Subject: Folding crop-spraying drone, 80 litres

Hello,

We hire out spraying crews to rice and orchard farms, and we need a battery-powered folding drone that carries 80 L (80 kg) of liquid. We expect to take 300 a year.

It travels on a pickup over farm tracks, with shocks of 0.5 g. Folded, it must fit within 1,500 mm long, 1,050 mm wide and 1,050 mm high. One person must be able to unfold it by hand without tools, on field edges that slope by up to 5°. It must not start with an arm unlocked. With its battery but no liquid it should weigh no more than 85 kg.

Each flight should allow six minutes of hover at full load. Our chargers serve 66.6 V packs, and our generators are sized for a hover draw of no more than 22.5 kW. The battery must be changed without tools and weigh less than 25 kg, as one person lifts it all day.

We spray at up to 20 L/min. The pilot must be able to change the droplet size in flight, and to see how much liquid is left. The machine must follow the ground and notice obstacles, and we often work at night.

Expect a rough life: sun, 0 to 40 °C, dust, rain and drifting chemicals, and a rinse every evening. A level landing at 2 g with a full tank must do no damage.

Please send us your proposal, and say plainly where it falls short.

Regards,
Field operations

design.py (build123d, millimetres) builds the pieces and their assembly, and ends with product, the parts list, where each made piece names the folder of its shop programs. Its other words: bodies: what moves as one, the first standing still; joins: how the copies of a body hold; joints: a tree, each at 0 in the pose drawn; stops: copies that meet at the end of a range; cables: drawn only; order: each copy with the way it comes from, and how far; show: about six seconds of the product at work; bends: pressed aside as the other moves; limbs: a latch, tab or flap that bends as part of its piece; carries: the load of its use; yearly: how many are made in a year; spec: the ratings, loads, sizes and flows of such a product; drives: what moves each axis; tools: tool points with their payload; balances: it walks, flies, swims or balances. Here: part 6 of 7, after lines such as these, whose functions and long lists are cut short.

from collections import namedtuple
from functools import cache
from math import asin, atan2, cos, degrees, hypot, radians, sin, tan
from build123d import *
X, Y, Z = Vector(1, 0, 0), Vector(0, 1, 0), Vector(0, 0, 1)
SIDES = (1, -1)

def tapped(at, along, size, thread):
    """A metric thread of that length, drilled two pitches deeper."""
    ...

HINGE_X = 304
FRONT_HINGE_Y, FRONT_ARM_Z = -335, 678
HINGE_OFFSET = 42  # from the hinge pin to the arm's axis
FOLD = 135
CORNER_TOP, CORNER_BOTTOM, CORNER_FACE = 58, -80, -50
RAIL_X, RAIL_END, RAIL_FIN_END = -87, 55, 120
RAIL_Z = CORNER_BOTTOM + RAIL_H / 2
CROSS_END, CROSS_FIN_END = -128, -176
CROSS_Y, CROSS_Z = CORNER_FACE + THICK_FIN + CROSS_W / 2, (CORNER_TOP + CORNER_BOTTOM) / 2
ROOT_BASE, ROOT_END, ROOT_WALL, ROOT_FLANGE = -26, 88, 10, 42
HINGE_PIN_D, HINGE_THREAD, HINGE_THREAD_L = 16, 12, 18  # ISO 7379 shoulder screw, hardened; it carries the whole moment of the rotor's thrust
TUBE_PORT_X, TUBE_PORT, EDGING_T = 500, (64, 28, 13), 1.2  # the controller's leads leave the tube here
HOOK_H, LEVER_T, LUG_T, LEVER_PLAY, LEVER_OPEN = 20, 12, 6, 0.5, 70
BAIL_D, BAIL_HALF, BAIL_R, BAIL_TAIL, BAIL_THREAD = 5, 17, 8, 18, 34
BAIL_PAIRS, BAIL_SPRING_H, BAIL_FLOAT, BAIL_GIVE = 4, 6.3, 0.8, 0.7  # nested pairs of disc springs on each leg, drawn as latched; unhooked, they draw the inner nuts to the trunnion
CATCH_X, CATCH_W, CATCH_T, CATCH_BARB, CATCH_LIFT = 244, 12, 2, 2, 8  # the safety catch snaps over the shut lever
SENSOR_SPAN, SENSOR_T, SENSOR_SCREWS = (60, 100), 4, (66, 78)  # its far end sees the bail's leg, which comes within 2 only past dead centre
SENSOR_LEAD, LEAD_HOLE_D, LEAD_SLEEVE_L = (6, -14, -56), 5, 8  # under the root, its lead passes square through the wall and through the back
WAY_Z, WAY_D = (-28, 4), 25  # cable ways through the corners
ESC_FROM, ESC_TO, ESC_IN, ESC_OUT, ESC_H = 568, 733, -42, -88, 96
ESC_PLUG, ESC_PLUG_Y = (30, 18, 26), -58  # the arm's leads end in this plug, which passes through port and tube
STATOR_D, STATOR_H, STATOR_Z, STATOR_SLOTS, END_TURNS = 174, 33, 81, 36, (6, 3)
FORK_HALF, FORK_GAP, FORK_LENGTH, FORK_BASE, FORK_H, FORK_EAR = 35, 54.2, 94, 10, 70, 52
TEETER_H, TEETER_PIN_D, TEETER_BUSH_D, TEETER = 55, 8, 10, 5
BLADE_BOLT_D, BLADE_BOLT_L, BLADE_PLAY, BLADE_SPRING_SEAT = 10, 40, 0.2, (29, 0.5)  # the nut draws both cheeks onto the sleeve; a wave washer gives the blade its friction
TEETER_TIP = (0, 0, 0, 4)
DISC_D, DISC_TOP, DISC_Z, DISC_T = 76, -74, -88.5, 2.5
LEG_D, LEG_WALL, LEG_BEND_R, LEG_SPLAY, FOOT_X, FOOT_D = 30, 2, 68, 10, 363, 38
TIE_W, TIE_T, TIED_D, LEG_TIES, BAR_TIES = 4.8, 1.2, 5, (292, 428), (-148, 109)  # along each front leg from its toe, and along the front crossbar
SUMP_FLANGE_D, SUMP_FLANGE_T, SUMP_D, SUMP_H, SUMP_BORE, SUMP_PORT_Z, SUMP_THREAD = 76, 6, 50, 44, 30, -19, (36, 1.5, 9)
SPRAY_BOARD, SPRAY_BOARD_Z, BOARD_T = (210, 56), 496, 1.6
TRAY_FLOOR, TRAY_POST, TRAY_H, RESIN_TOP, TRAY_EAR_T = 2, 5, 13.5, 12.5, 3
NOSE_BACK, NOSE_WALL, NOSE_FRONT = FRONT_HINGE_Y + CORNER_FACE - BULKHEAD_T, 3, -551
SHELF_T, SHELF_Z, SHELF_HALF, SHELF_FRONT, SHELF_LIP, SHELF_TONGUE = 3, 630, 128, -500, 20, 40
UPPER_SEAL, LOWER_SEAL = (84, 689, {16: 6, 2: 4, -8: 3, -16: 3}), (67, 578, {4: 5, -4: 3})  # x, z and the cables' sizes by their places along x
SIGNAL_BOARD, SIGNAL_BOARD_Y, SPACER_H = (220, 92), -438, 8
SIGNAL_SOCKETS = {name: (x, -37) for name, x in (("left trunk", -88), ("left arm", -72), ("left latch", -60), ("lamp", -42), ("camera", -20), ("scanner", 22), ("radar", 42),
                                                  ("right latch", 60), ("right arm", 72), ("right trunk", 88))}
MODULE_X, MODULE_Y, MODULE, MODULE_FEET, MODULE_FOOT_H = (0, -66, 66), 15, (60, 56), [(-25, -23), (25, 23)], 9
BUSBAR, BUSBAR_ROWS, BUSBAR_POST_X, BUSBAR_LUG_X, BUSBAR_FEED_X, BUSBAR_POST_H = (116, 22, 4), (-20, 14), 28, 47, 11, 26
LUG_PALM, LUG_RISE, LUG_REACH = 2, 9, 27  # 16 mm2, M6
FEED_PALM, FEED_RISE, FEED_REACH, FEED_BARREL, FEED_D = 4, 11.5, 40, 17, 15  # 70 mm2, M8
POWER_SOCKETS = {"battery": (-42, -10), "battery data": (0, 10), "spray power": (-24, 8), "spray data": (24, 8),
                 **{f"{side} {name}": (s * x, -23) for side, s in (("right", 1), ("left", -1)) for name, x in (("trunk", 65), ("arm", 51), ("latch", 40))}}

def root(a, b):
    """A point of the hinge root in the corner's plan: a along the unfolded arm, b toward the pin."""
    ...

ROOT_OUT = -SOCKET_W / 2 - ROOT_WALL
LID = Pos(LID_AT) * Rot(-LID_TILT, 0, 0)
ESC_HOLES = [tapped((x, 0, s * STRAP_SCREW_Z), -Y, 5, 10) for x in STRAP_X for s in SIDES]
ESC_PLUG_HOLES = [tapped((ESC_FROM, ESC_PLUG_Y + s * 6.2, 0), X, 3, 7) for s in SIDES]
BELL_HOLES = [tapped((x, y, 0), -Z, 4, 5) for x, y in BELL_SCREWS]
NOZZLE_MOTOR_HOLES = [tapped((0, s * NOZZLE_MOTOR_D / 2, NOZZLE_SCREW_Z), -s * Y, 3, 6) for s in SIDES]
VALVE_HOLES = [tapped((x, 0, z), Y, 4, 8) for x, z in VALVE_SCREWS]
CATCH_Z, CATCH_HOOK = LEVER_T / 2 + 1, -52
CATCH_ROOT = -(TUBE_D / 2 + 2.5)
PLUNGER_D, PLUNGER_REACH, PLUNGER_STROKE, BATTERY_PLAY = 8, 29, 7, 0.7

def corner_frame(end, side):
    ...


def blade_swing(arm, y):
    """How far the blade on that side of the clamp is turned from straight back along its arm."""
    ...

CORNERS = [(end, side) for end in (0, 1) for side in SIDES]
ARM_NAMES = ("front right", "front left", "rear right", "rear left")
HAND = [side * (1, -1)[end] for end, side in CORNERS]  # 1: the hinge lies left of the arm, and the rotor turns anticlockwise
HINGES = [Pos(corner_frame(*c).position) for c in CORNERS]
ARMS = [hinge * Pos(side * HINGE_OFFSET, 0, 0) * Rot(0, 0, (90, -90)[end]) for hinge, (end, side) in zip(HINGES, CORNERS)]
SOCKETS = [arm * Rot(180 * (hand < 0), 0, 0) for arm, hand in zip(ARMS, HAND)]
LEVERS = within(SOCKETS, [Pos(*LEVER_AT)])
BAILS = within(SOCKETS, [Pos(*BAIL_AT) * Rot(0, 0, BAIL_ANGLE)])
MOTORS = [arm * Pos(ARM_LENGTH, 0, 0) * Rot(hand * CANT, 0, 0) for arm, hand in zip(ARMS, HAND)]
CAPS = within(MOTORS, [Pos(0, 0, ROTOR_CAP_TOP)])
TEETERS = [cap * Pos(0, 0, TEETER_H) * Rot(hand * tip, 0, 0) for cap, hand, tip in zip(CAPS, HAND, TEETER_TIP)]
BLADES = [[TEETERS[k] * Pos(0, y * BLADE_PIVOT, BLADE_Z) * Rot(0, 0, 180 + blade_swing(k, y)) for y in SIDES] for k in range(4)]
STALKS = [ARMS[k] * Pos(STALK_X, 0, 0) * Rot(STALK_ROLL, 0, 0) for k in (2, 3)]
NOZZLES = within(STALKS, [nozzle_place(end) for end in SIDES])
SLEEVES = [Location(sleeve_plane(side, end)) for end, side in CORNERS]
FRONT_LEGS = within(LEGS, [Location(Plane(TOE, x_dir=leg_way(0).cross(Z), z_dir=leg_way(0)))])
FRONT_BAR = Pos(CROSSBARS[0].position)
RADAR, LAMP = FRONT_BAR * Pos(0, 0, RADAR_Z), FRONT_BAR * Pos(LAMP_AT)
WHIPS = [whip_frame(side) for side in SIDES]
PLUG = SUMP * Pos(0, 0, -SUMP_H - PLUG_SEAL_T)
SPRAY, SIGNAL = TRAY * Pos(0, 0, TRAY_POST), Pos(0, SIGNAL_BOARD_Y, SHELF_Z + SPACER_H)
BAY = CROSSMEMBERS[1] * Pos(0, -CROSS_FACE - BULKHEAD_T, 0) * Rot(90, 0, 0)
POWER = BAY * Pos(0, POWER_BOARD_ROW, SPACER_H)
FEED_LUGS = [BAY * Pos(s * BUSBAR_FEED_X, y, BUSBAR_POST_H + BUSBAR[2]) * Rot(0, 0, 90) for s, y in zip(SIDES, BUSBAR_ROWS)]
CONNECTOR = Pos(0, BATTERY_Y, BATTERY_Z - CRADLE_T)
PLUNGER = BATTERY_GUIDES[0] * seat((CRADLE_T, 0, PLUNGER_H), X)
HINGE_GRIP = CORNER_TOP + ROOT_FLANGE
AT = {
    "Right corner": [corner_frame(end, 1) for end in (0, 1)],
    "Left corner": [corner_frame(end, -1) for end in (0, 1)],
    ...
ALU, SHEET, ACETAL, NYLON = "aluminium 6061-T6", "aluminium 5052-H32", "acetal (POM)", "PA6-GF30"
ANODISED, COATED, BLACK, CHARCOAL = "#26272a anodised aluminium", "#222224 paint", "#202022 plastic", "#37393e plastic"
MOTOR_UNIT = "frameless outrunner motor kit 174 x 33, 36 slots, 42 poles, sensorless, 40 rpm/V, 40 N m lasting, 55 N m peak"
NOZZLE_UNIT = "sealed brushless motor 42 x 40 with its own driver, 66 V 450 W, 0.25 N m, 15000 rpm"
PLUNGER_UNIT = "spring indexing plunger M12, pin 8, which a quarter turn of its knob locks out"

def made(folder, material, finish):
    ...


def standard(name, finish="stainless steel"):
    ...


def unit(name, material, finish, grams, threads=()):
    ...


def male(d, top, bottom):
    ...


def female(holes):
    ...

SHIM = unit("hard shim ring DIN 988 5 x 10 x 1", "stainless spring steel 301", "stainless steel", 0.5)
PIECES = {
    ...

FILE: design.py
    "Plunger body": unit(PLUNGER_UNIT, "stainless steel 303", "stainless steel", 26, [male(12, 0, -20)]),
    "Plunger pin": unit(PLUNGER_UNIT, "stainless steel 303", BLACK, 26),
    "Hinge pin": unit("shoulder screw ISO 7379 16 x 100, M12, hardened and tempered to 30 HRC, ground", "stainless steel 420", "stainless steel", 205, [male(HINGE_THREAD, -HINGE_GRIP, -HINGE_GRIP - HINGE_THREAD_L)]),
    "Hinge washer": standard("ISO7089 M12"),
    "Hinge nut": standard("ISO7040 M12"),
    "Arm socket": made("arm_socket", ALU, ANODISED),
    "Hinge bush": unit("flanged PTFE-lined bronze bush 16 x 18 x 17", "phosphor bronze", "bronze", 10),
    "Arm tube": unit("carbon fibre tube 60 x 56, 841 long", "carbon fibre", "#242527 plastic", 480),
    "Port edging": unit("rubber edge strip for thin walls, cut to length", "rubber EPDM", "black rubber", 1),
    "Socket bolt": standard("ISO4762 M6x80", "blackened steel"),
    "Socket nut": standard("ISO7040 M6"),
    "Lever pin": standard("ISO2338 6x24"),
    "Latch lever": made("latch_lever", ALU, ANODISED),
    "Latch catch": made("latch_catch", "PA6", BLACK),
    "Trunnion": made("trunnion", "stainless steel 420", "stainless steel"),
    "Trunnion clip": standard("DIN6799 8"),
    "Bail": made("bail", "stainless steel 420", "stainless steel"),
    "Bail nut": standard("ISO4032 M5"),
    "Trunnion shim": SHIM,
    "Bail spring": unit(f"stack of {2 * BAIL_PAIRS} disc springs DIN 2093 15 x 5.2 x 0.7, nested in pairs, 7.2 free, 800 N at 6.3", "stainless spring steel 301", "stainless steel", 6.8) | {"flexible": True},
    "Bail shim": SHIM,
    "Bail lock nut": standard("ISO7040 M5"),
    "Speed controller": unit("potted FOC speed controller 18S, 180 A lasting, 260 A peak, CAN and PWM, with a fused 20 A outlet", "aluminium A380", ANODISED, 980, female(ESC_HOLES + ESC_PLUG_HOLES)),
    "Controller plug": unit("keyed IP67 plug, two poles of 160 A and four for signals", "PBT-GF30 V0", BLACK, 28),
    "Plug screw": standard("ISO4762 M3x35"),
    "Controller strap": made("controller_strap", ALU, ANODISED),
    "Strap screw": standard("ISO4762 M5x12"),
    "Motor mount": made("motor_mount", ALU, ANODISED),
    "Mount clamp screw": standard("ISO4762 M6x20"),
    "Mount key screw": standard("ISO4762 M5x10"),
    "Pod": made("pod", "ASA", "#7f838c plastic"),
    "Pod screw": standard("ISO7380 M4x10"),
    "Motor plate": made("motor_plate", ALU, ANODISED),
    "Motor screw": standard("ISO4762 M6x16"),
    "Stator hub": made("stator_hub", ALU, ANODISED),
    "Hub screw": standard("ISO4762 M5x16"),
    "Stator key": unit("parallel key DIN 6885 A 6 x 6 x 18", "stainless steel 316", "stainless steel", 4.7),
    "Stator": unit(MOTOR_UNIT, "electrical steel M270-35A", "dark grey paint", 1520),
    "Stator winding": unit(MOTOR_UNIT, "copper", "#6b3a1e paint", 750),
    "Bearing outer ring": {"bought": "BEARING 6004"},
    "Bearing inner ring": {"bought": "BEARING 6004"},
    "Bearing spacer": made("bearing_spacer", "stainless steel 303", "stainless steel"),
    "Bearing spring": unit("wave spring for a 42 mm bearing, 2.4 free, 120 N at 0.6", "stainless spring steel 301", "stainless steel", 1) | {"flexible": True},
    "Rotor shaft": made("rotor_shaft", "stainless steel 420", "stainless steel"),
    "Shaft washer": unit("heavy washer 8.4 x 26 x 3", "stainless steel 304", "stainless steel", 11),
    "Shaft screw, thread lock": standard("ISO4762 M8x16"),
    "Rotor cap": made("rotor_cap", ALU, ANODISED),
    "Magnet bell": unit(MOTOR_UNIT, "mild steel S235", COATED, 800, female(BELL_HOLES)),
    "Bell screw, thread lock": standard("ISO7380 M4x16", "blackened steel"),
    "Teeter fork": made("teeter_fork", ALU, ANODISED),
    "Fork screw, thread lock": standard("ISO4762 M6x20", "blackened steel"),
    "Teeter buffer": unit("rubber buffer 14 x 12, M5 stud", "rubber EPDM", "black rubber", 5, [male(5, 0, -8)]),
    "Teeter pin": unit("shoulder screw ISO 7379 8 x 70, M6", "stainless steel 420", "stainless steel", 35, [male(6, -2 * FORK_HALF, -2 * FORK_HALF - 11)]),
    "Teeter washer": standard("ISO7089 M6"),
    "Teeter nut": standard("ISO7040 M6"),
    "Blade clamp": made("blade_clamp", ALU, ANODISED),
    "Teeter bush": unit("flanged PTFE-lined bronze bush 8 x 10 x 12", "phosphor bronze", "bronze", 3),
    "Blade bolt": unit("low-head shoulder screw 10 x 40, M8", "stainless steel 420", "blackened steel", 33, [male(8, -BLADE_BOLT_L, -BLADE_BOLT_L - 13)]),
    "Blade nut washer": standard("ISO7089 M8", "blackened steel"),
    "Blade nut": standard("ISO7040 M8", "blackened steel"),
    "Blade sleeve": made("blade_sleeve", "stainless steel 303", "stainless steel"),
    "Blade washer": unit("glass-filled PTFE thrust washer 14 x 46 x 1", "PTFE", "#55565a plastic", 3),
    "Blade spring": unit("wave washer 15 x 28 x 0.3, 1.6 free, 80 N at 0.5", "stainless spring steel 301", "stainless steel", 1) | {"flexible": True},
    "CCW blade": unit("carbon folding propeller blade 66 x 29 in, CCW", "carbon fibre", "#2b2a2b plastic", 400),
    "CW blade": unit("carbon folding propeller blade 66 x 29 in, CW", "carbon fibre", "#2b2a2b plastic", 400),
    "Stalk half": made("stalk_half", NYLON, BLACK),
    "Stalk bolt": standard("ISO4762 M4x40"),
    "Stalk collar bolt": standard("ISO4762 M4x16"),
    "Stalk nut": standard("ISO10511 M4"),
    "Spray valve": unit("solenoid valve with tee, 12 V 5 W", "PP", BLACK, 85, female(VALVE_HOLES)),
    "Nozzle cap": made("nozzle_cap", NYLON, BLACK),
    "Nozzle cap screw": standard("ISO7380 M3x12"),
    "Nozzle housing": made("nozzle_housing", ALU, ANODISED),
    "Nozzle barb": unit("hose barb M10 to 8 mm", "PP", BLACK, 3, [male(10, 0, -8)]),
    "Nozzle seal": unit("dry-running PTFE lip seal 5 x 12 x 4, for 20 m/s", "PTFE", "#55565a plastic", 1),
    "Nozzle motor": unit(NOZZLE_UNIT, "aluminium 6061-T6", ANODISED, 145, female(NOZZLE_MOTOR_HOLES)),
    "Nozzle motor rotor": unit(NOZZLE_UNIT, "stainless steel 316", "stainless steel", 75, female([tapped((0, 0, DISC_Z), Z, 3, 7)])),
    "Disc cone": made("disc_cone", NYLON, BLACK),
    "Disc plate": made("disc_plate", NYLON, BLACK),
    "Disc screw": standard("TAPPING 2.2x9.5"),
    "Disc hub screw, thread lock": standard("ISO7380 M3x8"),
}


def names(name, part=0, parts=1):
    """The copies of a piece; with parts, one of so many equal shares of them."""
    count = len(AT[name]) // parts
    return [f"{name}-{part * count + k + 1}" for k in range(count)]


def share(part, parts, *pieces):
    return [copy for name in pieces for copy in names(name, part, parts)]


def place_of(copy):
    name, number = copy.rsplit("-", 1)
    return AT[name][int(number) - 1]


def spot(frame, point=(0, 0, 0)):
    return (frame * Pos(point)).position


def heading(frame, way=Z):
    return spot(frame, way) - spot(frame)


def listed(vector):
    return [round(v, 4) + 0 for v in vector]


CORNER_OF = ["Right corner-1", "Left corner-1", "Right corner-2", "Left corner-2"]
LEG_PLATE_OF = names("Front leg plate") + names("Rear leg plate")
BLADE_OF = [names(("CW blade", "CCW blade")[hand > 0], k // 2, 2) for k, hand in enumerate(HAND)]
SIDE_NAMES = ("right", "left")
FOLDS, LATCHES, CATCHES, BAIL_JOINTS, BAIL_PULLS, ROTORS = ([f"{arm} {joint}" for arm in ARM_NAMES] for joint in ("fold", "latch", "catch", "bail", "bail pull", "rotor"))
OPEN_BLADES = [{f"{arm} blade {n + 1}": 90 + y * blade_swing(k, y) for n, y in enumerate(SIDES)} for k, arm in enumerate(ARM_NAMES)]
DISCS = [f"{side} spray disc {n}" for side in SIDE_NAMES for n in (1, 2)]
PUMP_DRIVES = [f"{side} pump" for side in SIDE_NAMES]
BAIL_RANGE, BAIL_OPEN, BLADE_OVER, BATTERY_LIFT, PLUG_TURNS = (-11.7, 105.8), 65, 10.2, 280, 6

BODIES = {"frame": ["Crossmember-1"], "radar antenna": ["Radar antenna-1"], "battery": ["Battery-1"], "plunger": ["Plunger pin-1"], "lid": ["Lid-1", "Breather-1", "Lid gasket-1"],
          "filter plug": ["Filter plug-1", "Filter-1", "Plug seal-1"]}
JOINTS, STOPS, DRIVES, LIMBS = [], [], [], []


def joint(name, kind, on, moves, frame, axis=Z, **more):
    JOINTS.append({"name": name, "type": kind, "on": on, "moves": moves, "at": listed(spot(frame)), "axis": listed(heading(frame, axis)), **more})


def stop(name, at, *between):
    STOPS.append({"joint": name, "at": at, "between": list(between)})


def drive(name, fixed, moving, rated, peak, rpm):
    DRIVES.append({"joint": name, "by": [fixed, moving], "rated": rated, "peak": peak, "speed": 6 * rpm})


for k, arm in enumerate(ARM_NAMES):
    n, hand, clip = k + 1, HAND[k], f"Arm clip-{k % 2 + 1}"
    BODIES[f"{arm} arm"] = share(k, 4, "Arm socket", "Hinge bush", "Arm tube", "Port edging", "Socket bolt", "Socket nut", "Lever pin", "Latch catch",
                                 "Speed controller", "Controller plug", "Plug screw", "Controller strap", "Strap screw", "Motor mount",
                                 "Mount clamp screw", "Mount key screw", "Pod", "Pod screw", "Motor plate", "Motor screw", "Stator hub", "Hub screw", "Stator key", "Stator", "Stator winding", "Bearing outer ring", "Bearing spring")
    BODIES[f"{arm} lever"] = [f"Latch lever-{n}"]
    BODIES[f"{arm} trunnion"] = share(k, 4, "Trunnion", "Trunnion clip", "Trunnion shim")
    BODIES[f"{arm} bail"] = share(k, 4, "Bail", "Bail nut", "Bail spring", "Bail shim", "Bail lock nut")
    BODIES[f"{arm} rotor"] = share(k, 4, "Rotor shaft", "Bearing inner ring", "Bearing spacer", "Shaft washer", "Shaft screw, thread lock", "Rotor cap", "Magnet bell", "Bell screw, thread lock",
                                   "Teeter fork", "Fork screw, thread lock", "Teeter buffer", "Teeter pin", "Teeter washer", "Teeter nut")
    BODIES[f"{arm} blade clamp"] = share(k, 4, "Blade clamp", "Teeter bush", "Blade bolt", "Blade nut washer", "Blade nut", "Blade sleeve", "Blade washer", "Blade spring")

    # The rear arm unfolds first, with its blades swung forward; the front arm then passes over it.
    first = {LATCHES[k]: LEVER_OPEN, BAIL_JOINTS[k]: BAIL_OPEN, ROTORS[k % 2 + 2]: 180} | ({FOLDS[k + 2]: FOLD} if k < 2 else {})
    joint(FOLDS[k], "hinge", "frame", f"{arm} arm", HINGES[k], -hand * Z, range=[0, FOLD], after=first, holds_by=[clip, f"Arm tube-{n}"])
    stop(FOLDS[k], 0, f"Arm tube-{n}", clip)  # the clip holds only the stowed arm; the open one is held by its latch
    stop(FOLDS[k], FOLD, f"Arm socket-{n}", CORNER_OF[k])
    # On an open arm the bail's pull holds the lever 4 past its centre, and the catch locks it; on a stowed one the bail only lies there
    LIMBS.append({"name": CATCHES[k], "of": f"Latch catch-{n}", "box": [[-1, CATCH_HOOK - 15, 0], [CATCH_W + 1, CATCH_ROOT - 1, 15]],
                  "at": listed(spot(AT["Latch catch"][k], (CATCH_W / 2, CATCH_ROOT - 1, CATCH_Z + CATCH_T / 2))), "axis": listed(heading(SOCKETS[k], -X)), "range": [0, CATCH_LIFT]})
    joint(LATCHES[k], "hinge", f"{arm} arm", f"{arm} lever", LEVERS[k], -Z, range=[0, LEVER_OPEN], after={BAIL_JOINTS[k]: BAIL_OPEN, CATCHES[k]: CATCH_LIFT}, holds_by=[f"Latch catch-{n}", f"Latch lever-{n}"])
    for at in (0, LEVER_OPEN):
        stop(LATCHES[k], at, f"Latch lever-{n}", f"Arm socket-{n}")
    joint(BAIL_JOINTS[k], "hinge", f"{arm} lever", f"{arm} trunnion", BAILS[k], range=list(BAIL_RANGE), holds_by="hand")
    for at, copy in zip(BAIL_RANGE, (f"Bail-{n}", names("Bail lock nut", k, 4)[0])):
        stop(BAIL_JOINTS[k], at, copy, f"Arm socket-{n}")
    spring, shim, inner = (names(name, k, 4)[0] for name in ("Bail spring", "Trunnion shim", "Bail nut"))
    joint(BAIL_PULLS[k], "slide", f"{arm} trunnion", f"{arm} bail", BAILS[k], -X, range=[-BAIL_FLOAT, BAIL_GIVE], holds_by=[spring, shim])
    stop(BAIL_PULLS[k], -BAIL_FLOAT, inner, f"Trunnion-{n}")
    stop(BAIL_PULLS[k], BAIL_GIVE, spring, shim)  # the discs are flat
    unfolded = {FOLDS[k % 2 + 2]: FOLD, FOLDS[k % 2]: FOLD}
    joint(ROTORS[k], "hinge", f"{arm} arm", f"{arm} rotor", CAPS[k], hand * Z, **({"after": unfolded} if k < 2 else {}))
    drive(ROTORS[k], f"Stator-{n}", f"Magnet bell-{n}", 40, 55, 2200)  # with a full tank a rear rotor hovers at 33 N m, a front one at 27
    joint(f"{arm} teeter", "hinge", f"{arm} rotor", f"{arm} blade clamp", TEETERS[k], X, range=[-TEETER - hand * TEETER_TIP[k], TEETER - hand * TEETER_TIP[k]], after=unfolded, holds_by="load")
    for at, buffer in zip(JOINTS[-1]["range"], names("Teeter buffer", k, 4)):
        stop(f"{arm} teeter", at, f"Blade clamp-{n}", buffer)
    for i, (blade_joint, angle) in enumerate(OPEN_BLADES[k].items()):
        other = {name: value for name, value in OPEN_BLADES[k].items() if name != blade_joint}
        BODIES[blade_joint] = [BLADE_OF[k][i]]
        joint(blade_joint, "hinge", f"{arm} blade clamp", blade_joint, BLADES[k][i], -SIDES[i] * Z, range=[angle - 90 - BLADE_OVER, angle + 90 + BLADE_OVER], after=unfolded | other,
              holds_by=[f"Blade spring-{2 * k + i + 1}", BLADE_OF[k][i]])
        for at in JOINTS[-1]["range"]:
            stop(blade_joint, at, BLADE_OF[k][i], f"Blade clamp-{n}")

for k, side in enumerate(SIDE_NAMES):
    BODIES[f"rear {side} arm"] += share(k, 2, "Stalk half", "Stalk bolt", "Stalk collar bolt", "Stalk nut", "Spray valve", "Nozzle cap", "Nozzle cap screw", "Nozzle housing", "Nozzle barb", "Nozzle seal", "Nozzle motor")
    BODIES[PUMP_DRIVES[k]] = [f"Pump rotor-{k + 1}"]
    joint(PUMP_DRIVES[k], "hinge", "frame", PUMP_DRIVES[k], AT["Pump rotor"][k])
    drive(PUMP_DRIVES[k], f"Pump-{k + 1}", f"Pump rotor-{k + 1}", 0.45, 0.9, 3500)
for k, disc in enumerate(DISCS):
    BODIES[disc] = share(k, 4, "Nozzle motor rotor", "Disc cone", "Disc plate", "Disc screw", "Disc hub screw, thread lock")
    joint(disc, "hinge", f"rear {SIDE_NAMES[k // 2]} arm", disc, NOZZLES[k])
    drive(disc, f"Nozzle motor-{k + 1}", f"Nozzle motor rotor-{k + 1}", 0.25, 0.5, 15000)
joint("radar scan", "hinge", "frame", "radar antenna", RADAR, X)
drive("radar scan", "Radar base-1", "Radar antenna-1", 0.02, 0.05, 900)
joint("plunger", "slide", "frame", "plunger", PLUNGER, range=[0, PLUNGER_STROKE], holds_by=["Plunger body-1", "Plunger pin-1"])
for at in (0, PLUNGER_STROKE):
    stop("plunger", at, "Plunger pin-1", "Plunger body-1")
joint("battery", "slide", "frame", "battery", AT["Battery"][0], range=[0, BATTERY_LIFT], after={"plunger": PLUNGER_STROKE}, comes_out=True, holds_by=["Plunger pin-1", "Battery-1"])
stop("battery", 0, "Battery-1", "Battery cradle-1")
joint("lid", "slide", "frame", "lid", LID, range=[0, 60], loose=True, holds_by=["Lid clip-1", "Lid-1"])
joint("filter plug", "screw", "frame", "filter plug", PLUG, -Z, pitch=SUMP_THREAD[1], range=[0, 360 * PLUG_TURNS], comes_out=True)


def joined(name, others, how):
    """Joins each copy of a piece to its share of the others."""
    copies, others = names(name), names(others) if isinstance(others, str) else others
    return [[copy, others[k * len(others) // len(copies)], how] for k, copy in enumerate(copies)]


JOINS = [*([f"{arm.capitalize()} leg sleeve-1", LEG_PLATE_OF[k], "weld"] for k, arm in enumerate(ARM_NAMES)),
         *joined("Front leg", "Landing frame", "weld"), *joined("Foot", "Landing frame", "glue"), *joined("Leg collar", names("Front leg") + names("Landing frame"), "clamp"),
         *joined("Cable tie", [*names("Front leg"), "Crossbar-1"], "clamp"), *joined("Radar clamp", ["Crossbar-1"], "clamp"), *joined("Lamp clamp", ["Crossbar-1"], "clamp"),
         *joined("Potting", "Spray board tray", "glue"), *joined("Potting", "Spray board", "glue"),
         *joined("Bay gasket", "Bay plate", "glue"), *joined("Lead block", "Bay plate", "glue"), *joined("Nose gasket", "Bulkhead", "glue"), *joined("Scanner seal", "Nose cover", "glue"),
         *joined("Camera seal", "Nose cover", "glue"), *joined("Upper cable seal", "Bulkhead", "press"), *joined("Lower cable seal", "Bulkhead", "press"),
         *joined("Filter", "Filter plug", "press"), *joined("Strainer", "Tank", "rests"), *joined("Breather", "Lid", "snap"), *joined("Lid gasket", "Lid", "glue"),
         *joined("Window edging", "Crossmember", "glue"), *joined("Port edging", "Arm tube", "glue"), *joined("Latch catch", "Arm tube", "glue"),
         *joined("Lead sleeve", CORNER_OF, "press"), *joined("Way grommet", CORNER_OF, "press"), *joined("Rail pin", CORNER_OF, "press"), *joined("Crossmember pin", CORNER_OF, "press"),
         *joined("Arm tube", "Arm socket", "glue"), *joined("Hinge bush", "Arm socket", "press"), *joined("Lever pin", "Arm socket", "press"), *joined("Trunnion clip", "Trunnion", "snap"),
         *joined("Controller strap", "Arm tube", "clamp"), *joined("Motor mount", "Arm tube", "clamp"), *joined("Stalk half", names("Arm tube", 1, 2), "clamp"),
         *joined("Stator", "Stator hub", "glue"), *joined("Stator key", "Stator hub", "press"),
         *([ring, f"Stator hub-{k + 1}", "press"] for k, ring in enumerate(names("Bearing outer ring")[::2])), *joined("Bearing inner ring", "Rotor shaft", "press"),
         *joined("Nozzle seal", "Nozzle housing", "press"), *joined("Rotor shaft", "Rotor cap", "press"), *joined("Teeter bush", "Blade clamp", "press")]


# Order of assembly
def put(copies, way=Z, travel=30, frame=None):
    """The copies come from that way, in their own frames unless another is given."""
    steps = {}
    for copy in names(copies) if isinstance(copies, str) and copies in AT else [copies] if isinstance(copies, str) else copies:
        steps.setdefault(tuple(listed(heading(place_of(copy) if frame is None else frame, way))), []).append(copy)
    return [{"put": group, "from": list(way), "travel": travel} for way, group in steps.items()]


def start(*copies):
    return [{"put": list(copies)}]


def built(name, steps, way=None, travel=0, frame=Location()):
    """A group that is built aside and then brought in."""
    return [{"group": name, "steps": steps}, *(put(f"@{name}", way, travel, frame) if way else start(f"@{name}"))]


def frame_end(end):
    return [*start(f"Crossmember-{end + 1}"), *put(names("Window edging", end, 2), Z, 10), *put(CORNER_OF[2 * end], X, 55), *put(CORNER_OF[2 * end + 1], -X, 55),
            *put(names("Crossmember pin", end, 2), Z, 63), *put(names("Crossmember screw")[4:] if end else names("Crossmember screw")[:4], Z, 62)]


def skid(k):
    tube = f"Landing frame-{k + 1}"
    steps = [*start(tube), *put(f"Front leg-{k + 1}"), *({"put": [foot], "along": tube} for foot in names("Foot", k, 2))]
    for c in (k, k + 2):
        sleeve = f"{ARM_NAMES[c].capitalize()} leg sleeve-1"
        steps += [*put(f"Leg collar-{c + 1}", Z, 380, SLEEVES[c]), *built(f"{ARM_NAMES[c]} leg socket", start(sleeve) + put(LEG_PLATE_OF[c], Z, 20, Location()), Z, 100, SLEEVES[c]), *put(names("Leg bolt", c, 4), Z, 47)]
        if c < 2:
            steps += built(f"{SIDE_NAMES[k]} radio antenna", start(f"Whip strip-{k + 1}") + put(f"Radio antenna-{k + 1}", X, 15) + put(f"Whip screw-{k + 1}", Z, 12), Z, 15, WHIPS[k])
        steps += put(names("Leg nut", c, 4), Z, 12)
    return steps


def crossbar(end):
    steps = start(f"Crossbar-{end + 1}")
    if end == 0:
        steps += [*put("Radar clamp", -X, 240), *put("Lamp clamp-1", X, 240), *put("Lamp clamp-2", X, 180), *put("Hanger clamp screw", Z, 18),
                  {"put": share(0, 1, "Radar base", "Radar dome", "Radar antenna"), "from": [0, 0, -1], "travel": 30}, {"put": ["Lamp-1", "Lamp lenses-1"], "from": [0, 0, -1], "travel": 30},
                  *put("Hanger foot screw", Z, 14)]
    return [*steps, *put(names("Crossbar end", end, 2), -Z, 45), *put(names("Crossbar bolt", end, 2), Z, 47), *put(names("Crossbar nut", end, 2), Z, 12)]


def motor(k):
    def mine(name):
        return names(name, k, 4)

    (low_outer, high_outer), (low_inner, high_inner) = mine("Bearing outer ring"), mine("Bearing inner ring")
    up = listed(heading(MOTORS[k]))
    bell = [*start(*mine("Rotor cap")), *put(mine("Rotor shaft"), Z, 72), *put(mine("Magnet bell"), -Z, 20), *put(mine("Bell screw, thread lock"), Z, 18)]
    clamp = start(*mine("Blade clamp")) + put(mine("Teeter bush"), Z, 14)
    return [*start(*mine("Motor plate")), *put(mine("Stator hub"), Z, 15), *put(mine("Hub screw"), Z, 22),
            {"put": [low_outer, low_inner], "from": [-v for v in up], "travel": 25}, *put(mine("Bearing spacer"), Z, 45), *put(mine("Bearing spring"), Z, 16), {"put": [high_outer, high_inner], "from": up, "travel": 16},
            *put(mine("Stator key"), Z, 8), {"put": mine("Stator") + mine("Stator winding"), "from": up, "travel": 45}, *built(f"{ARM_NAMES[k]} bell", bell, Z, 72, MOTORS[k]),
            *put(mine("Shaft washer"), Z, 12), *put(mine("Shaft screw, thread lock"), Z, 20), *put(mine("Teeter fork"), Z, 12), *put(mine("Fork screw, thread lock"), Z, 24),
            *put(mine("Teeter buffer"), Z, 12), *built(f"{ARM_NAMES[k]} teeter bar", clamp, Z, 50, MOTORS[k]), *put(mine("Teeter pin"), Z, 94), *put(mine("Teeter washer"), Z, 14), *put(mine("Teeter nut"), Z, 14)]


def nozzle(k):
    def mine(name):
        return names(name, k, 4)

    disc = [*start(*mine("Disc plate")), *put(mine("Disc cone"), Z, 15), *put(mine("Disc screw"), Z, 12)]
    return [*start(*mine("Nozzle housing")), *put(mine("Nozzle seal"), Z, 50), *put(mine("Nozzle motor") + mine("Nozzle motor rotor"), Z, 90), *put(mine("Nozzle barb"), Z, 12),
            *put(mine("Nozzle cap"), Z, 28), *put(mine("Nozzle cap screw"), Z, 16), *built(DISCS[k] + " halves", disc, -Z, 14, NOZZLES[k]), *put(mine("Disc hub screw, thread lock"), Z, 10)]


def arm_steps(k):
    def mine(name):
        return names(name, k, 4)

    steps = [*start(*mine("Arm socket")), *put(mine("Hinge bush"), Z, 20), *put(mine("Arm tube"), X, 100), *put(mine("Socket bolt"), Z, 82), *put(mine("Socket nut"), Z, 14),
             *put(mine("Latch lever"), -Y, 35), *put(mine("Latch catch"), X, 660), *put(mine("Port edging"), -Y, 12), *put(mine("Lever pin"), Z, 28), *put(mine("Trunnion"), Z, 32), *put(mine("Trunnion clip"), -X, 16),
             *built(f"{ARM_NAMES[k]} bail with nuts", start(*mine("Bail")) + put(mine("Bail nut"), -Z, 31), -X, 25, BAILS[k]),
             *put(mine("Trunnion shim"), Z, 18), *put(mine("Bail spring"), Z, 17), *put(mine("Bail shim"), Z, 11), *put(mine("Bail lock nut"), Z, 12),
             *put(mine("Motor mount"), X, 92), *put(mine("Mount key screw"), Z, 12), *put(mine("Mount clamp screw"), Z, 22),
             *built(f"{ARM_NAMES[k]} motor", motor(k), Z, 20, MOTORS[k]), *put(mine("Motor screw"), Z, 18), *put(mine("Pod"), X, 140), *put(mine("Pod screw"), Z, 12)]
    if k >= 2:
        s = k - 2
        steps += put(names("Stalk half", s, 2)[0], Y, 45)
        for n in (2 * s, 2 * s + 1):
            steps += built(f"nozzle {n + 1}", nozzle(n), -Y, 45, STALKS[s])
        steps += [*put(names("Stalk half", s, 2)[1], Y, 45), *put(names("Spray valve", s, 2), Y, 20), *put(names("Stalk bolt", s, 2), Z, 42), *put(names("Stalk collar bolt", s, 2), Z, 18),
                  *put(names("Stalk nut", s, 2), Z, 10)]
    return [*steps, *put(mine("Speed controller"), -Y, 40), *put(mine("Controller strap"), Y, 40), *put(mine("Strap screw"), Z, 14)]


def cradle():
    return [*start("Battery cradle-1"), *put("Battery connector", -Z, 36), *put("Connector bush", -Z, 10), *put("Connector screw", Z, 22), *put("Connector nut", Z, 12),
            *put("Right cradle side", X, 40), *put("Left cradle side", -X, 40), *put("Cradle bolt", Z, 16), *put("Cradle nut", Z, 12), *put("Battery guide", -X, 20), *put("Battery guide screw", Z, 18)]


def busbar(k):
    return [*start(f"Busbar-{k + 1}"), *put(share(k, 2, "Cable lug", "Feed lug"), Z, 12), *put(share(k, 2, "Lug bolt", "Feed bolt"), Z, 22), *put(share(k, 2, "Lug nut", "Feed nut"), Z, 14)]


GLOBAL = Location()
ORDER = [*frame_end(0), *put("Tank guide", Y, 20, GLOBAL), *put("Guide screw", Z, 67), *put("Cell bracket", Y, 20), *put("Cell bracket screw", Z, 12),
         *put("Side rail", Y, 70), *built("rear frame", frame_end(1), Y, 70), *put("Rail pin", Z, 53), *put("Rail screw", Z, 57), *put("Load cell"), *put("Front load cell"), *put("Cell screw", Z, 18),
         *put("Lead sleeve", Z, 12), *put("Way grommet", Z, 10), *put("Latch sensor", Z, 12), *put("Sensor screw", Z, 12), *put("Holder bracket", X, 20), *put("Holder screw, thread lock", Z, 12), *put("Arm clip", -Y, 20), *put("Clip ferrule", Z, 28),
         *put("Clip screw", Z, 42), *put("Clip nut", Z, 14)]
for k, side in enumerate(SIDE_NAMES):
    ORDER += built(f"{side} front cap", [*start(f"Front cap-{k + 1}"), *put(f"Antenna base-{k + 1}", Z, 15), *put(names("Antenna screw", k, 2), Z, 12), *put(f"Positioning antenna-{k + 1}", Z, 15)], Z, 20)
ORDER += [*put("Rear cap", Z, 20, GLOBAL), *put("Cap screw, thread lock", Z, 14),
          *built("landing gear", [*built("left skid", skid(1)), *built("front crossbar", crossbar(0), X, 40), *built("rear crossbar", crossbar(1), X, 40), *built("right skid", skid(0), X, 40),
                                  *put("Collar bolt", Z, 32), *put("Collar nut", Z, 12), *put("Collar clamp screw", Z, 18)], -Z, 160), *put("Leg plate screw", Z, 22),
          {"group": "tank with sump", "steps": [*start("Tank-1"), *put("Tank insert", Z, 15), *put("Tank pin insert", Z, 18), *put("Tank saddle", X, 45), *put("Saddle screw", Z, 14),
                                    *built("sump with barbs", start("Sump-1") + put("Sump barb", Z, 12) + put("Sump gasket", Z, 10), -Z, 15), *put("Sump washer", Z, 8), *put("Sump screw", Z, 20),
                                    *built("plug with filter", [*start("Filter plug-1"), *put("Plug seal", Z, 15), *put("Filter", Z, 10)], -Z, 50)]},
          {"put": ["@tank with sump"], "path": [[0, 0, 120], [0, 6, 0], [0, 0, 500]]},
          *put("Tank spacer-1", Z, 20, GLOBAL), *put("Tank spacer-2", Z, 10), *put("Tank screw", Z, 35), *put("Tank stay-1", X, 60, GLOBAL), *put("Tank stay-2", -X, 60, GLOBAL), *put("Stay screw", Z, 18),
          *built("spray plant", [*start("Pump plate-1"), *put(["Pump-1", "Pump rotor-1"], Y, 20), *put(["Pump-2", "Pump rotor-2"], Y, 20), *put("Flow meter", Y, 20), *put("Pump screw", Z, 12),
                                 *put("Spray board tray", Z, 20), *put("Tray screw", Z, 10), *put("Spray board", Z, 20), {"put": ["Potting-1"], "in_place": "poured"}], Y, 130),
          *put("Pump plate washer", Z, 8), *put("Pump plate screw", Z, 18),
          *built("bay plate with seals", [*start("Bay plate-1"), *put("Bay gasket", Z, 10), *put("Lead block", Z, 10)], Y, 20),
          *put(names("Board spacer")[5:], Z, 10), *put("Busbar post", Z, 10), *put("Power board", Z, 30), *put(names("Board screw")[5:], Z, 8),
          *built("minus busbar", busbar(1), Y, 40), *put("Lug guard", Z, 25), *put("Guard screw", Z, 32), *built("plus busbar", busbar(0), Y, 40), *put("Busbar screw", Z, 14),
          *put("Bulkhead spacer", Z, 10),
          *built("bulkhead with seals", [*start("Bulkhead-1"), *put("Nose gasket", -Y, 10), *put("Upper cable seal", -Y, 10), *put("Lower cable seal", -Y, 10)], -Y, 20),
          *built("avionics", [*start("Shelf-1"), *put(["Laser scanner-1", "Scanner window-1"], -Y, 20), *put("Camera", -Y, 20), *put("Camera screw", Z, 10), *put(names("Board spacer")[:5], Z, 10),
                              *built("signal board with modules", [*start("Signal board-1"), *put(share(0, 1, "Flight controller", "Positioning module", "Receiver module"), Z, 15), *put("Module screw", Z, 10)], Z, 40),
                              *put(names("Board screw")[:5], Z, 8)], -Y, 40),
          *put("Shelf screw, thread lock", Z, 12)]
ORDER += [*put("Strainer", Z, 65), *built("lid with gasket", [*start("Lid-1"), *put("Breather", Z, 10), *put("Lid gasket", -Z, 26)], Z, 30, LID), *put("Lid clip", X, 20), *put("Lid clip screw", Z, 18)]
for k, arm in enumerate(ARM_NAMES):
    ORDER += [*built(f"{arm} arm with motor", arm_steps(k), CORNERS[k][1] * X, 90)]
    pin = put(f"Hinge pin-{k + 1}", Z, HINGE_GRIP + HINGE_THREAD_L + 2)
    ORDER += [*pin, *put(f"Hinge washer-{k + 1}", Z, HINGE_THREAD_L + 2), *put(f"Hinge nut-{k + 1}", Z, HINGE_THREAD_L)] if k < 2 else [*put(f"Hinge nut-{k + 1}", CORNERS[k][1] * X, 25, GLOBAL), *pin]
    ORDER += [*put(names("Controller plug", k, 4), -X, 20), *put(names("Plug screw", k, 4), Z, 37)]
for k in (2, 3, 0, 1):
    for n, blade_name in enumerate(BLADE_OF[k], 2 * k):
        upper, lower = names("Blade washer", n, 8)
        ORDER += built(f"blade {n + 1} with washers", [*start(blade_name), *put(f"Blade sleeve-{n + 1}"), *put(upper, Z, 6), *put(f"Blade spring-{n + 1}", -Z, 6), *put(lower, -Z, 6)],
                       Vector(-1, -0.04 * SIDES[n % 2]).normalized(), 55, TEETERS[k])
    ORDER += [*put(names("Blade nut washer", k, 4), X, 40, TEETERS[k]), *put(names("Blade nut", k, 4), X, 40, TEETERS[k]), *put(names("Blade bolt", k, 4), Z, 56)]
ORDER += [{"put": names("Cable tie"), "in_place": "tied"}]

# The bays stay open until the arms are plugged in and tested.
ORDER += [*built("nose with seals", [*start("Nose cover-1"), *put("Scanner seal", -Z, 8), *put("Camera seal", -Z, 8)], -Y, 210), *put("Nose screw", Z, 50),
          *put("Rear cover", Z, 62), *put("Rear cover screw", Z, 62), *built("cradle", cradle(), Y, 80), *put("Cradle screw", Z, 14), *put("Cradle top screw", Z, 18),
          *put("Battery", Z, BATTERY_LIFT), *put(["Plunger body-1", "Plunger pin-1"], Z, 32)]


# Cables and hoses
def cable(d, finish, *runs, bend=3.4):
    """Each run is a body and the corners of the way on it; the corners are rounded, and the cable hangs free from run to run."""
    through = []
    for body, corners in runs:
        corners = [Vector(c) for c in corners]
        ways = [(b - a).normalized() for a, b in zip(corners, corners[1:])]
        points = [(corners[0], ways[0])]
        for corner, before, after in zip(corners[1:], ways, ways[1:]):
            reach = bend * d * tan(radians(before.get_angle(after)) / 2)
            points += [(corner - before * reach, before), (corner + after * reach, after)] if reach > 0.2 else []
        through += [[body, listed(point), listed(way)] for point, way in [*points, (corners[-1], ways[-1])]]
    return {"d": d, "finish": finish, "through": through}


def on(frame, *points):
    return [spot(frame, point) for point in points]


def in_corner(k, *points):
    end, side = CORNERS[k]
    return on(corner_frame(end, side), *[(side * x, y, z) for x, y, z in points])


def plugged(board, socket, rise):
    """From a socket straight up off its board."""
    return on(board, (*socket, RESIN_TOP - TRAY_POST if board is SPRAY else BOARD_T), (*socket, rise))


def to_root(k, z):
    return in_corner(k, (*root(ROOT_BASE - 31, 0), z), (*root(ROOT_BASE, 0), z))


def to_controller(k, z):
    """Into the socket, past its bolt, and out of the tube's port."""
    corners = [(0, 0), (40, 0), (90, -12), (TUBE_PORT_X - 18, -12), (TUBE_PORT_X + 20, ESC_PLUG_Y), (ESC_FROM - ESC_PLUG[0], ESC_PLUG_Y)]
    return f"{ARM_NAMES[k]} arm", in_corner(k, *[(HINGE_OFFSET - y, x, z) for x, y in corners])


def to_corner(k, name, lane):
    """From a socket of the nearest board, through the bay's wall and the crossmember's window, into the corner."""
    end, side = CORNERS[k]
    x, y = lane
    board = plugged(POWER, POWER_SOCKETS[name], 36) if end else plugged(SIGNAL, SIGNAL_SOCKETS[name], UPPER_SEAL[1] - SHELF_Z - SPACER_H)
    return [*board, *in_corner(k, (x - HINGE_X, CORNER_FACE - 36, LANE_Z), (x - HINGE_X, y, LANE_Z))]


def under_arm(k, lane, *corners):
    """Along the underside of a rear arm to its stalk."""
    y = SIDES[k] * lane
    return f"{ARM_NAMES[k + 2]} arm", [*on(ARMS[k + 2], (170, y, -65), (520, y, -65), (590, y, -65)), *on(STALKS[k], *corners)]


def out_of_nose(side, d, z):
    """Over the signal board's front edge, and back through the lower seal."""
    x, low, places = LOWER_SEAL
    x = side * (x + next(u for u, size in places.items() if size == d))
    return [(x, SHELF_FRONT - 7, z), (x, SHELF_FRONT - 7, low), (x, NOSE_BACK + 10, low)]


def hung(side, x, y, z):
    """The lowest stretch of a lead that hangs across under the nose, toward that side."""
    return "frame", [(x - 5 * side, y, z), (x + 5 * side, y, z)]


def down_leg(k):
    """Behind a front leg, round its collar, and in behind the crossbar."""
    s, behind = SIDES[k], (LEG_D + TIED_D) / 2
    sleeve = spot(FRONT_LEGS[k], (28, 0, LEG_TIES[1] + 70)) - X * s * 12
    return [sleeve, *on(FRONT_LEGS[k], (behind, 0, LEG_TIES[1] + 20), (behind, 0, LEG_TIES[0] - 8)), *on(FRONT_BAR, (s * 296, 36, 10), (s * 262, 28, -16), (s * 215, 14, -24))]


# Supply rails
#   66.6 V, 340 A in hover and 800 A for seconds: battery (switch, pre-charge, fuse and BMS inside) > connector > busbars > a pair of leads and a plug to each speed controller > three phases to its motor.
#   66.6 V, 14 A from each rear controller's fused outlet: that arm's two nozzle motors, each with its own driver, and a speed line from the spray board.
#   66.6 V, 7 A: busbars > power board (10 A fuse) > spray board > two pumps, each with its own driver, and a 12 V converter for valves and flow meter.
#   12 V A and B, 40 W each, from two separately fused converters on the power board. A > left trunk > lamp and camera (17 W); B > right trunk > radar and scanner (19 W).
#   Either feeds receiver, positioning module and flight controller (13 W), which has a 5 V regulator on each. Every outside lead has its own resettable fuse.
#   The spray board excites the three load cells. The motors are sensorless and have no brakes.
#   Each speed controller has the motors' CAN bus and a PWM line of its own. A second CAN bus joins battery, radar and spray board; the scanner has Ethernet.
#   Both buses run at 250 kbit/s, which allows their stubs of 1.3 m.
#   Stopping: the handset's stop command stops the drives, and an open latch keeps them from starting; if a motor fails in flight, the flight controller stops the other three; the battery's switch cuts all power.
RED, DARK, PALE = "#b3261e rubber", "black rubber", "#e9e6dc rubber"
LANE_Z = UPPER_SEAL[1] - FRONT_ARM_Z
TRUNK_LANE, DATA_LANE, LATCH_LANE, AERIAL_LANE = ((UPPER_SEAL[0] + x, CROSS_Y + y) for x, y in zip(UPPER_SEAL[2], (0, -6, 6, 0)))
CABLES = []
for pole, (colour, row, way_z) in enumerate(zip((RED, DARK), BUSBAR_ROWS, (WAY_Z[0], WAY_Z[1] - 3))):
    s, lug = SIDES[pole], spot(FEED_LUGS[pole], (FEED_REACH, 0, FEED_RISE))
    terminal = spot(CONNECTOR, (s * BUSBAR_FEED_X, -20, -18))
    CABLES.append(cable(FEED_D, colour, ("frame", [terminal, (lug.X, lug.Y, terminal.Z), lug]), bend=3.1))
    x, y = POWER_SOCKETS["battery"]
    bolt = on(BAY, (-BUSBAR_LUG_X, row, BUSBAR_POST_H + BUSBAR[2] + LUG_PALM + 6), (-BUSBAR_LUG_X, row, 49), *[(-BUSBAR_LUG_X - 8, BUSBAR_ROWS[1], 49)][pole:])
    CABLES.append(cable(3, colour, ("frame", [*bolt, *reversed(plugged(POWER, (x + 2.5 * s, y), 41))])))
    for k, side in enumerate(SIDES):
        lug_x, high, low = side * (BUSBAR_LUG_X + LUG_REACH), BUSBAR_POST_H + BUSBAR[2] + LUG_RISE, BUSBAR_POST_H - LUG_RISE
        rail_x, root_z = RAIL_X + 6 * s, -7 * s
        to_rear = [*on(BAY, (lug_x, row, high), (side * 108, row, high), (side * 108, row, -21)), *in_corner(k + 2, (CROSS_END - 20, CROSS_Y - 6, way_z), (-102, CROSS_Y - 6, way_z)), *to_root(k + 2, root_z)]
        to_front = [*on(BAY, (lug_x, row, low), (side * 98, row, low), (side * 104, row, -33)), *in_corner(k + 2, (CROSS_END - 20, CROSS_Y + 6, way_z), (rail_x - 4, CROSS_Y + 6, way_z), (rail_x, 30, RAIL_Z - 3)),
                    *in_corner(k, (rail_x, 32, RAIL_Z - 3)), *to_root(k, root_z)]
        CABLES += [cable(8, colour, ("frame", to_rear), to_controller(k + 2, root_z), bend=3.1), cable(8, colour, ("frame", to_front), to_controller(k, root_z), bend=3.1)]
for k, side in enumerate(SIDE_NAMES):
    rear, front = ([*to_corner(c, f"{side} trunk", TRUNK_LANE), *in_corner(c, (-96, TRUNK_LANE[1], LANE_Z), (RAIL_X, 30, RAIL_Z + 7))] for c in (k + 2, k))
    CABLES.append(cable(6, DARK, ("frame", [*rear, *reversed(front)]), bend=3.1))
for k, arm in enumerate(ARM_NAMES):
    side, out = SIDE_NAMES[k % 2], -HAND[k]
    CABLES.append(cable(4, DARK, ("frame", [*to_corner(k, f"{side} arm", DATA_LANE), *in_corner(k, (-108, DATA_LANE[1], LANE_Z)), *to_root(k, 0)]), to_controller(k, 0)))
    a, b, z = SENSOR_LEAD
    sensor = [(-100, LATCH_LANE[1], LANE_Z), *((*root(*p), z) for p in ((ROOT_BASE - 22, b), (a, b), (a, ROOT_OUT - 11))),
              *((*root(SENSOR_SPAN[0] - back, ROOT_OUT - SENSOR_T / 2), -BAIL_HALF) for back in (8, 0))]
    CABLES.append(cable(3, DARK, ("frame", [*to_corner(k, f"{side} latch", LATCH_LANE), *in_corner(k, *sensor)])))
    for lane in (-8, 0, 8):
        loop = on(ARMS[k], (ESC_TO, out * 60, lane - 30), (ESC_TO + 29, out * 60, lane - 30), (790, out * (122 - lane), lane - 48), (812 + lane, out * (100 - lane), 16))
        CABLES.append(cable(7, DARK, (f"{arm} arm", [*loop, *on(MOTORS[k], (lane - 34, out * 66, 40), (lane - 34, out * 66, STATOR_Z - END_TURNS[0]))])))

MODULE_TOP = BOARD_T + MODULE_FOOT_H + 22
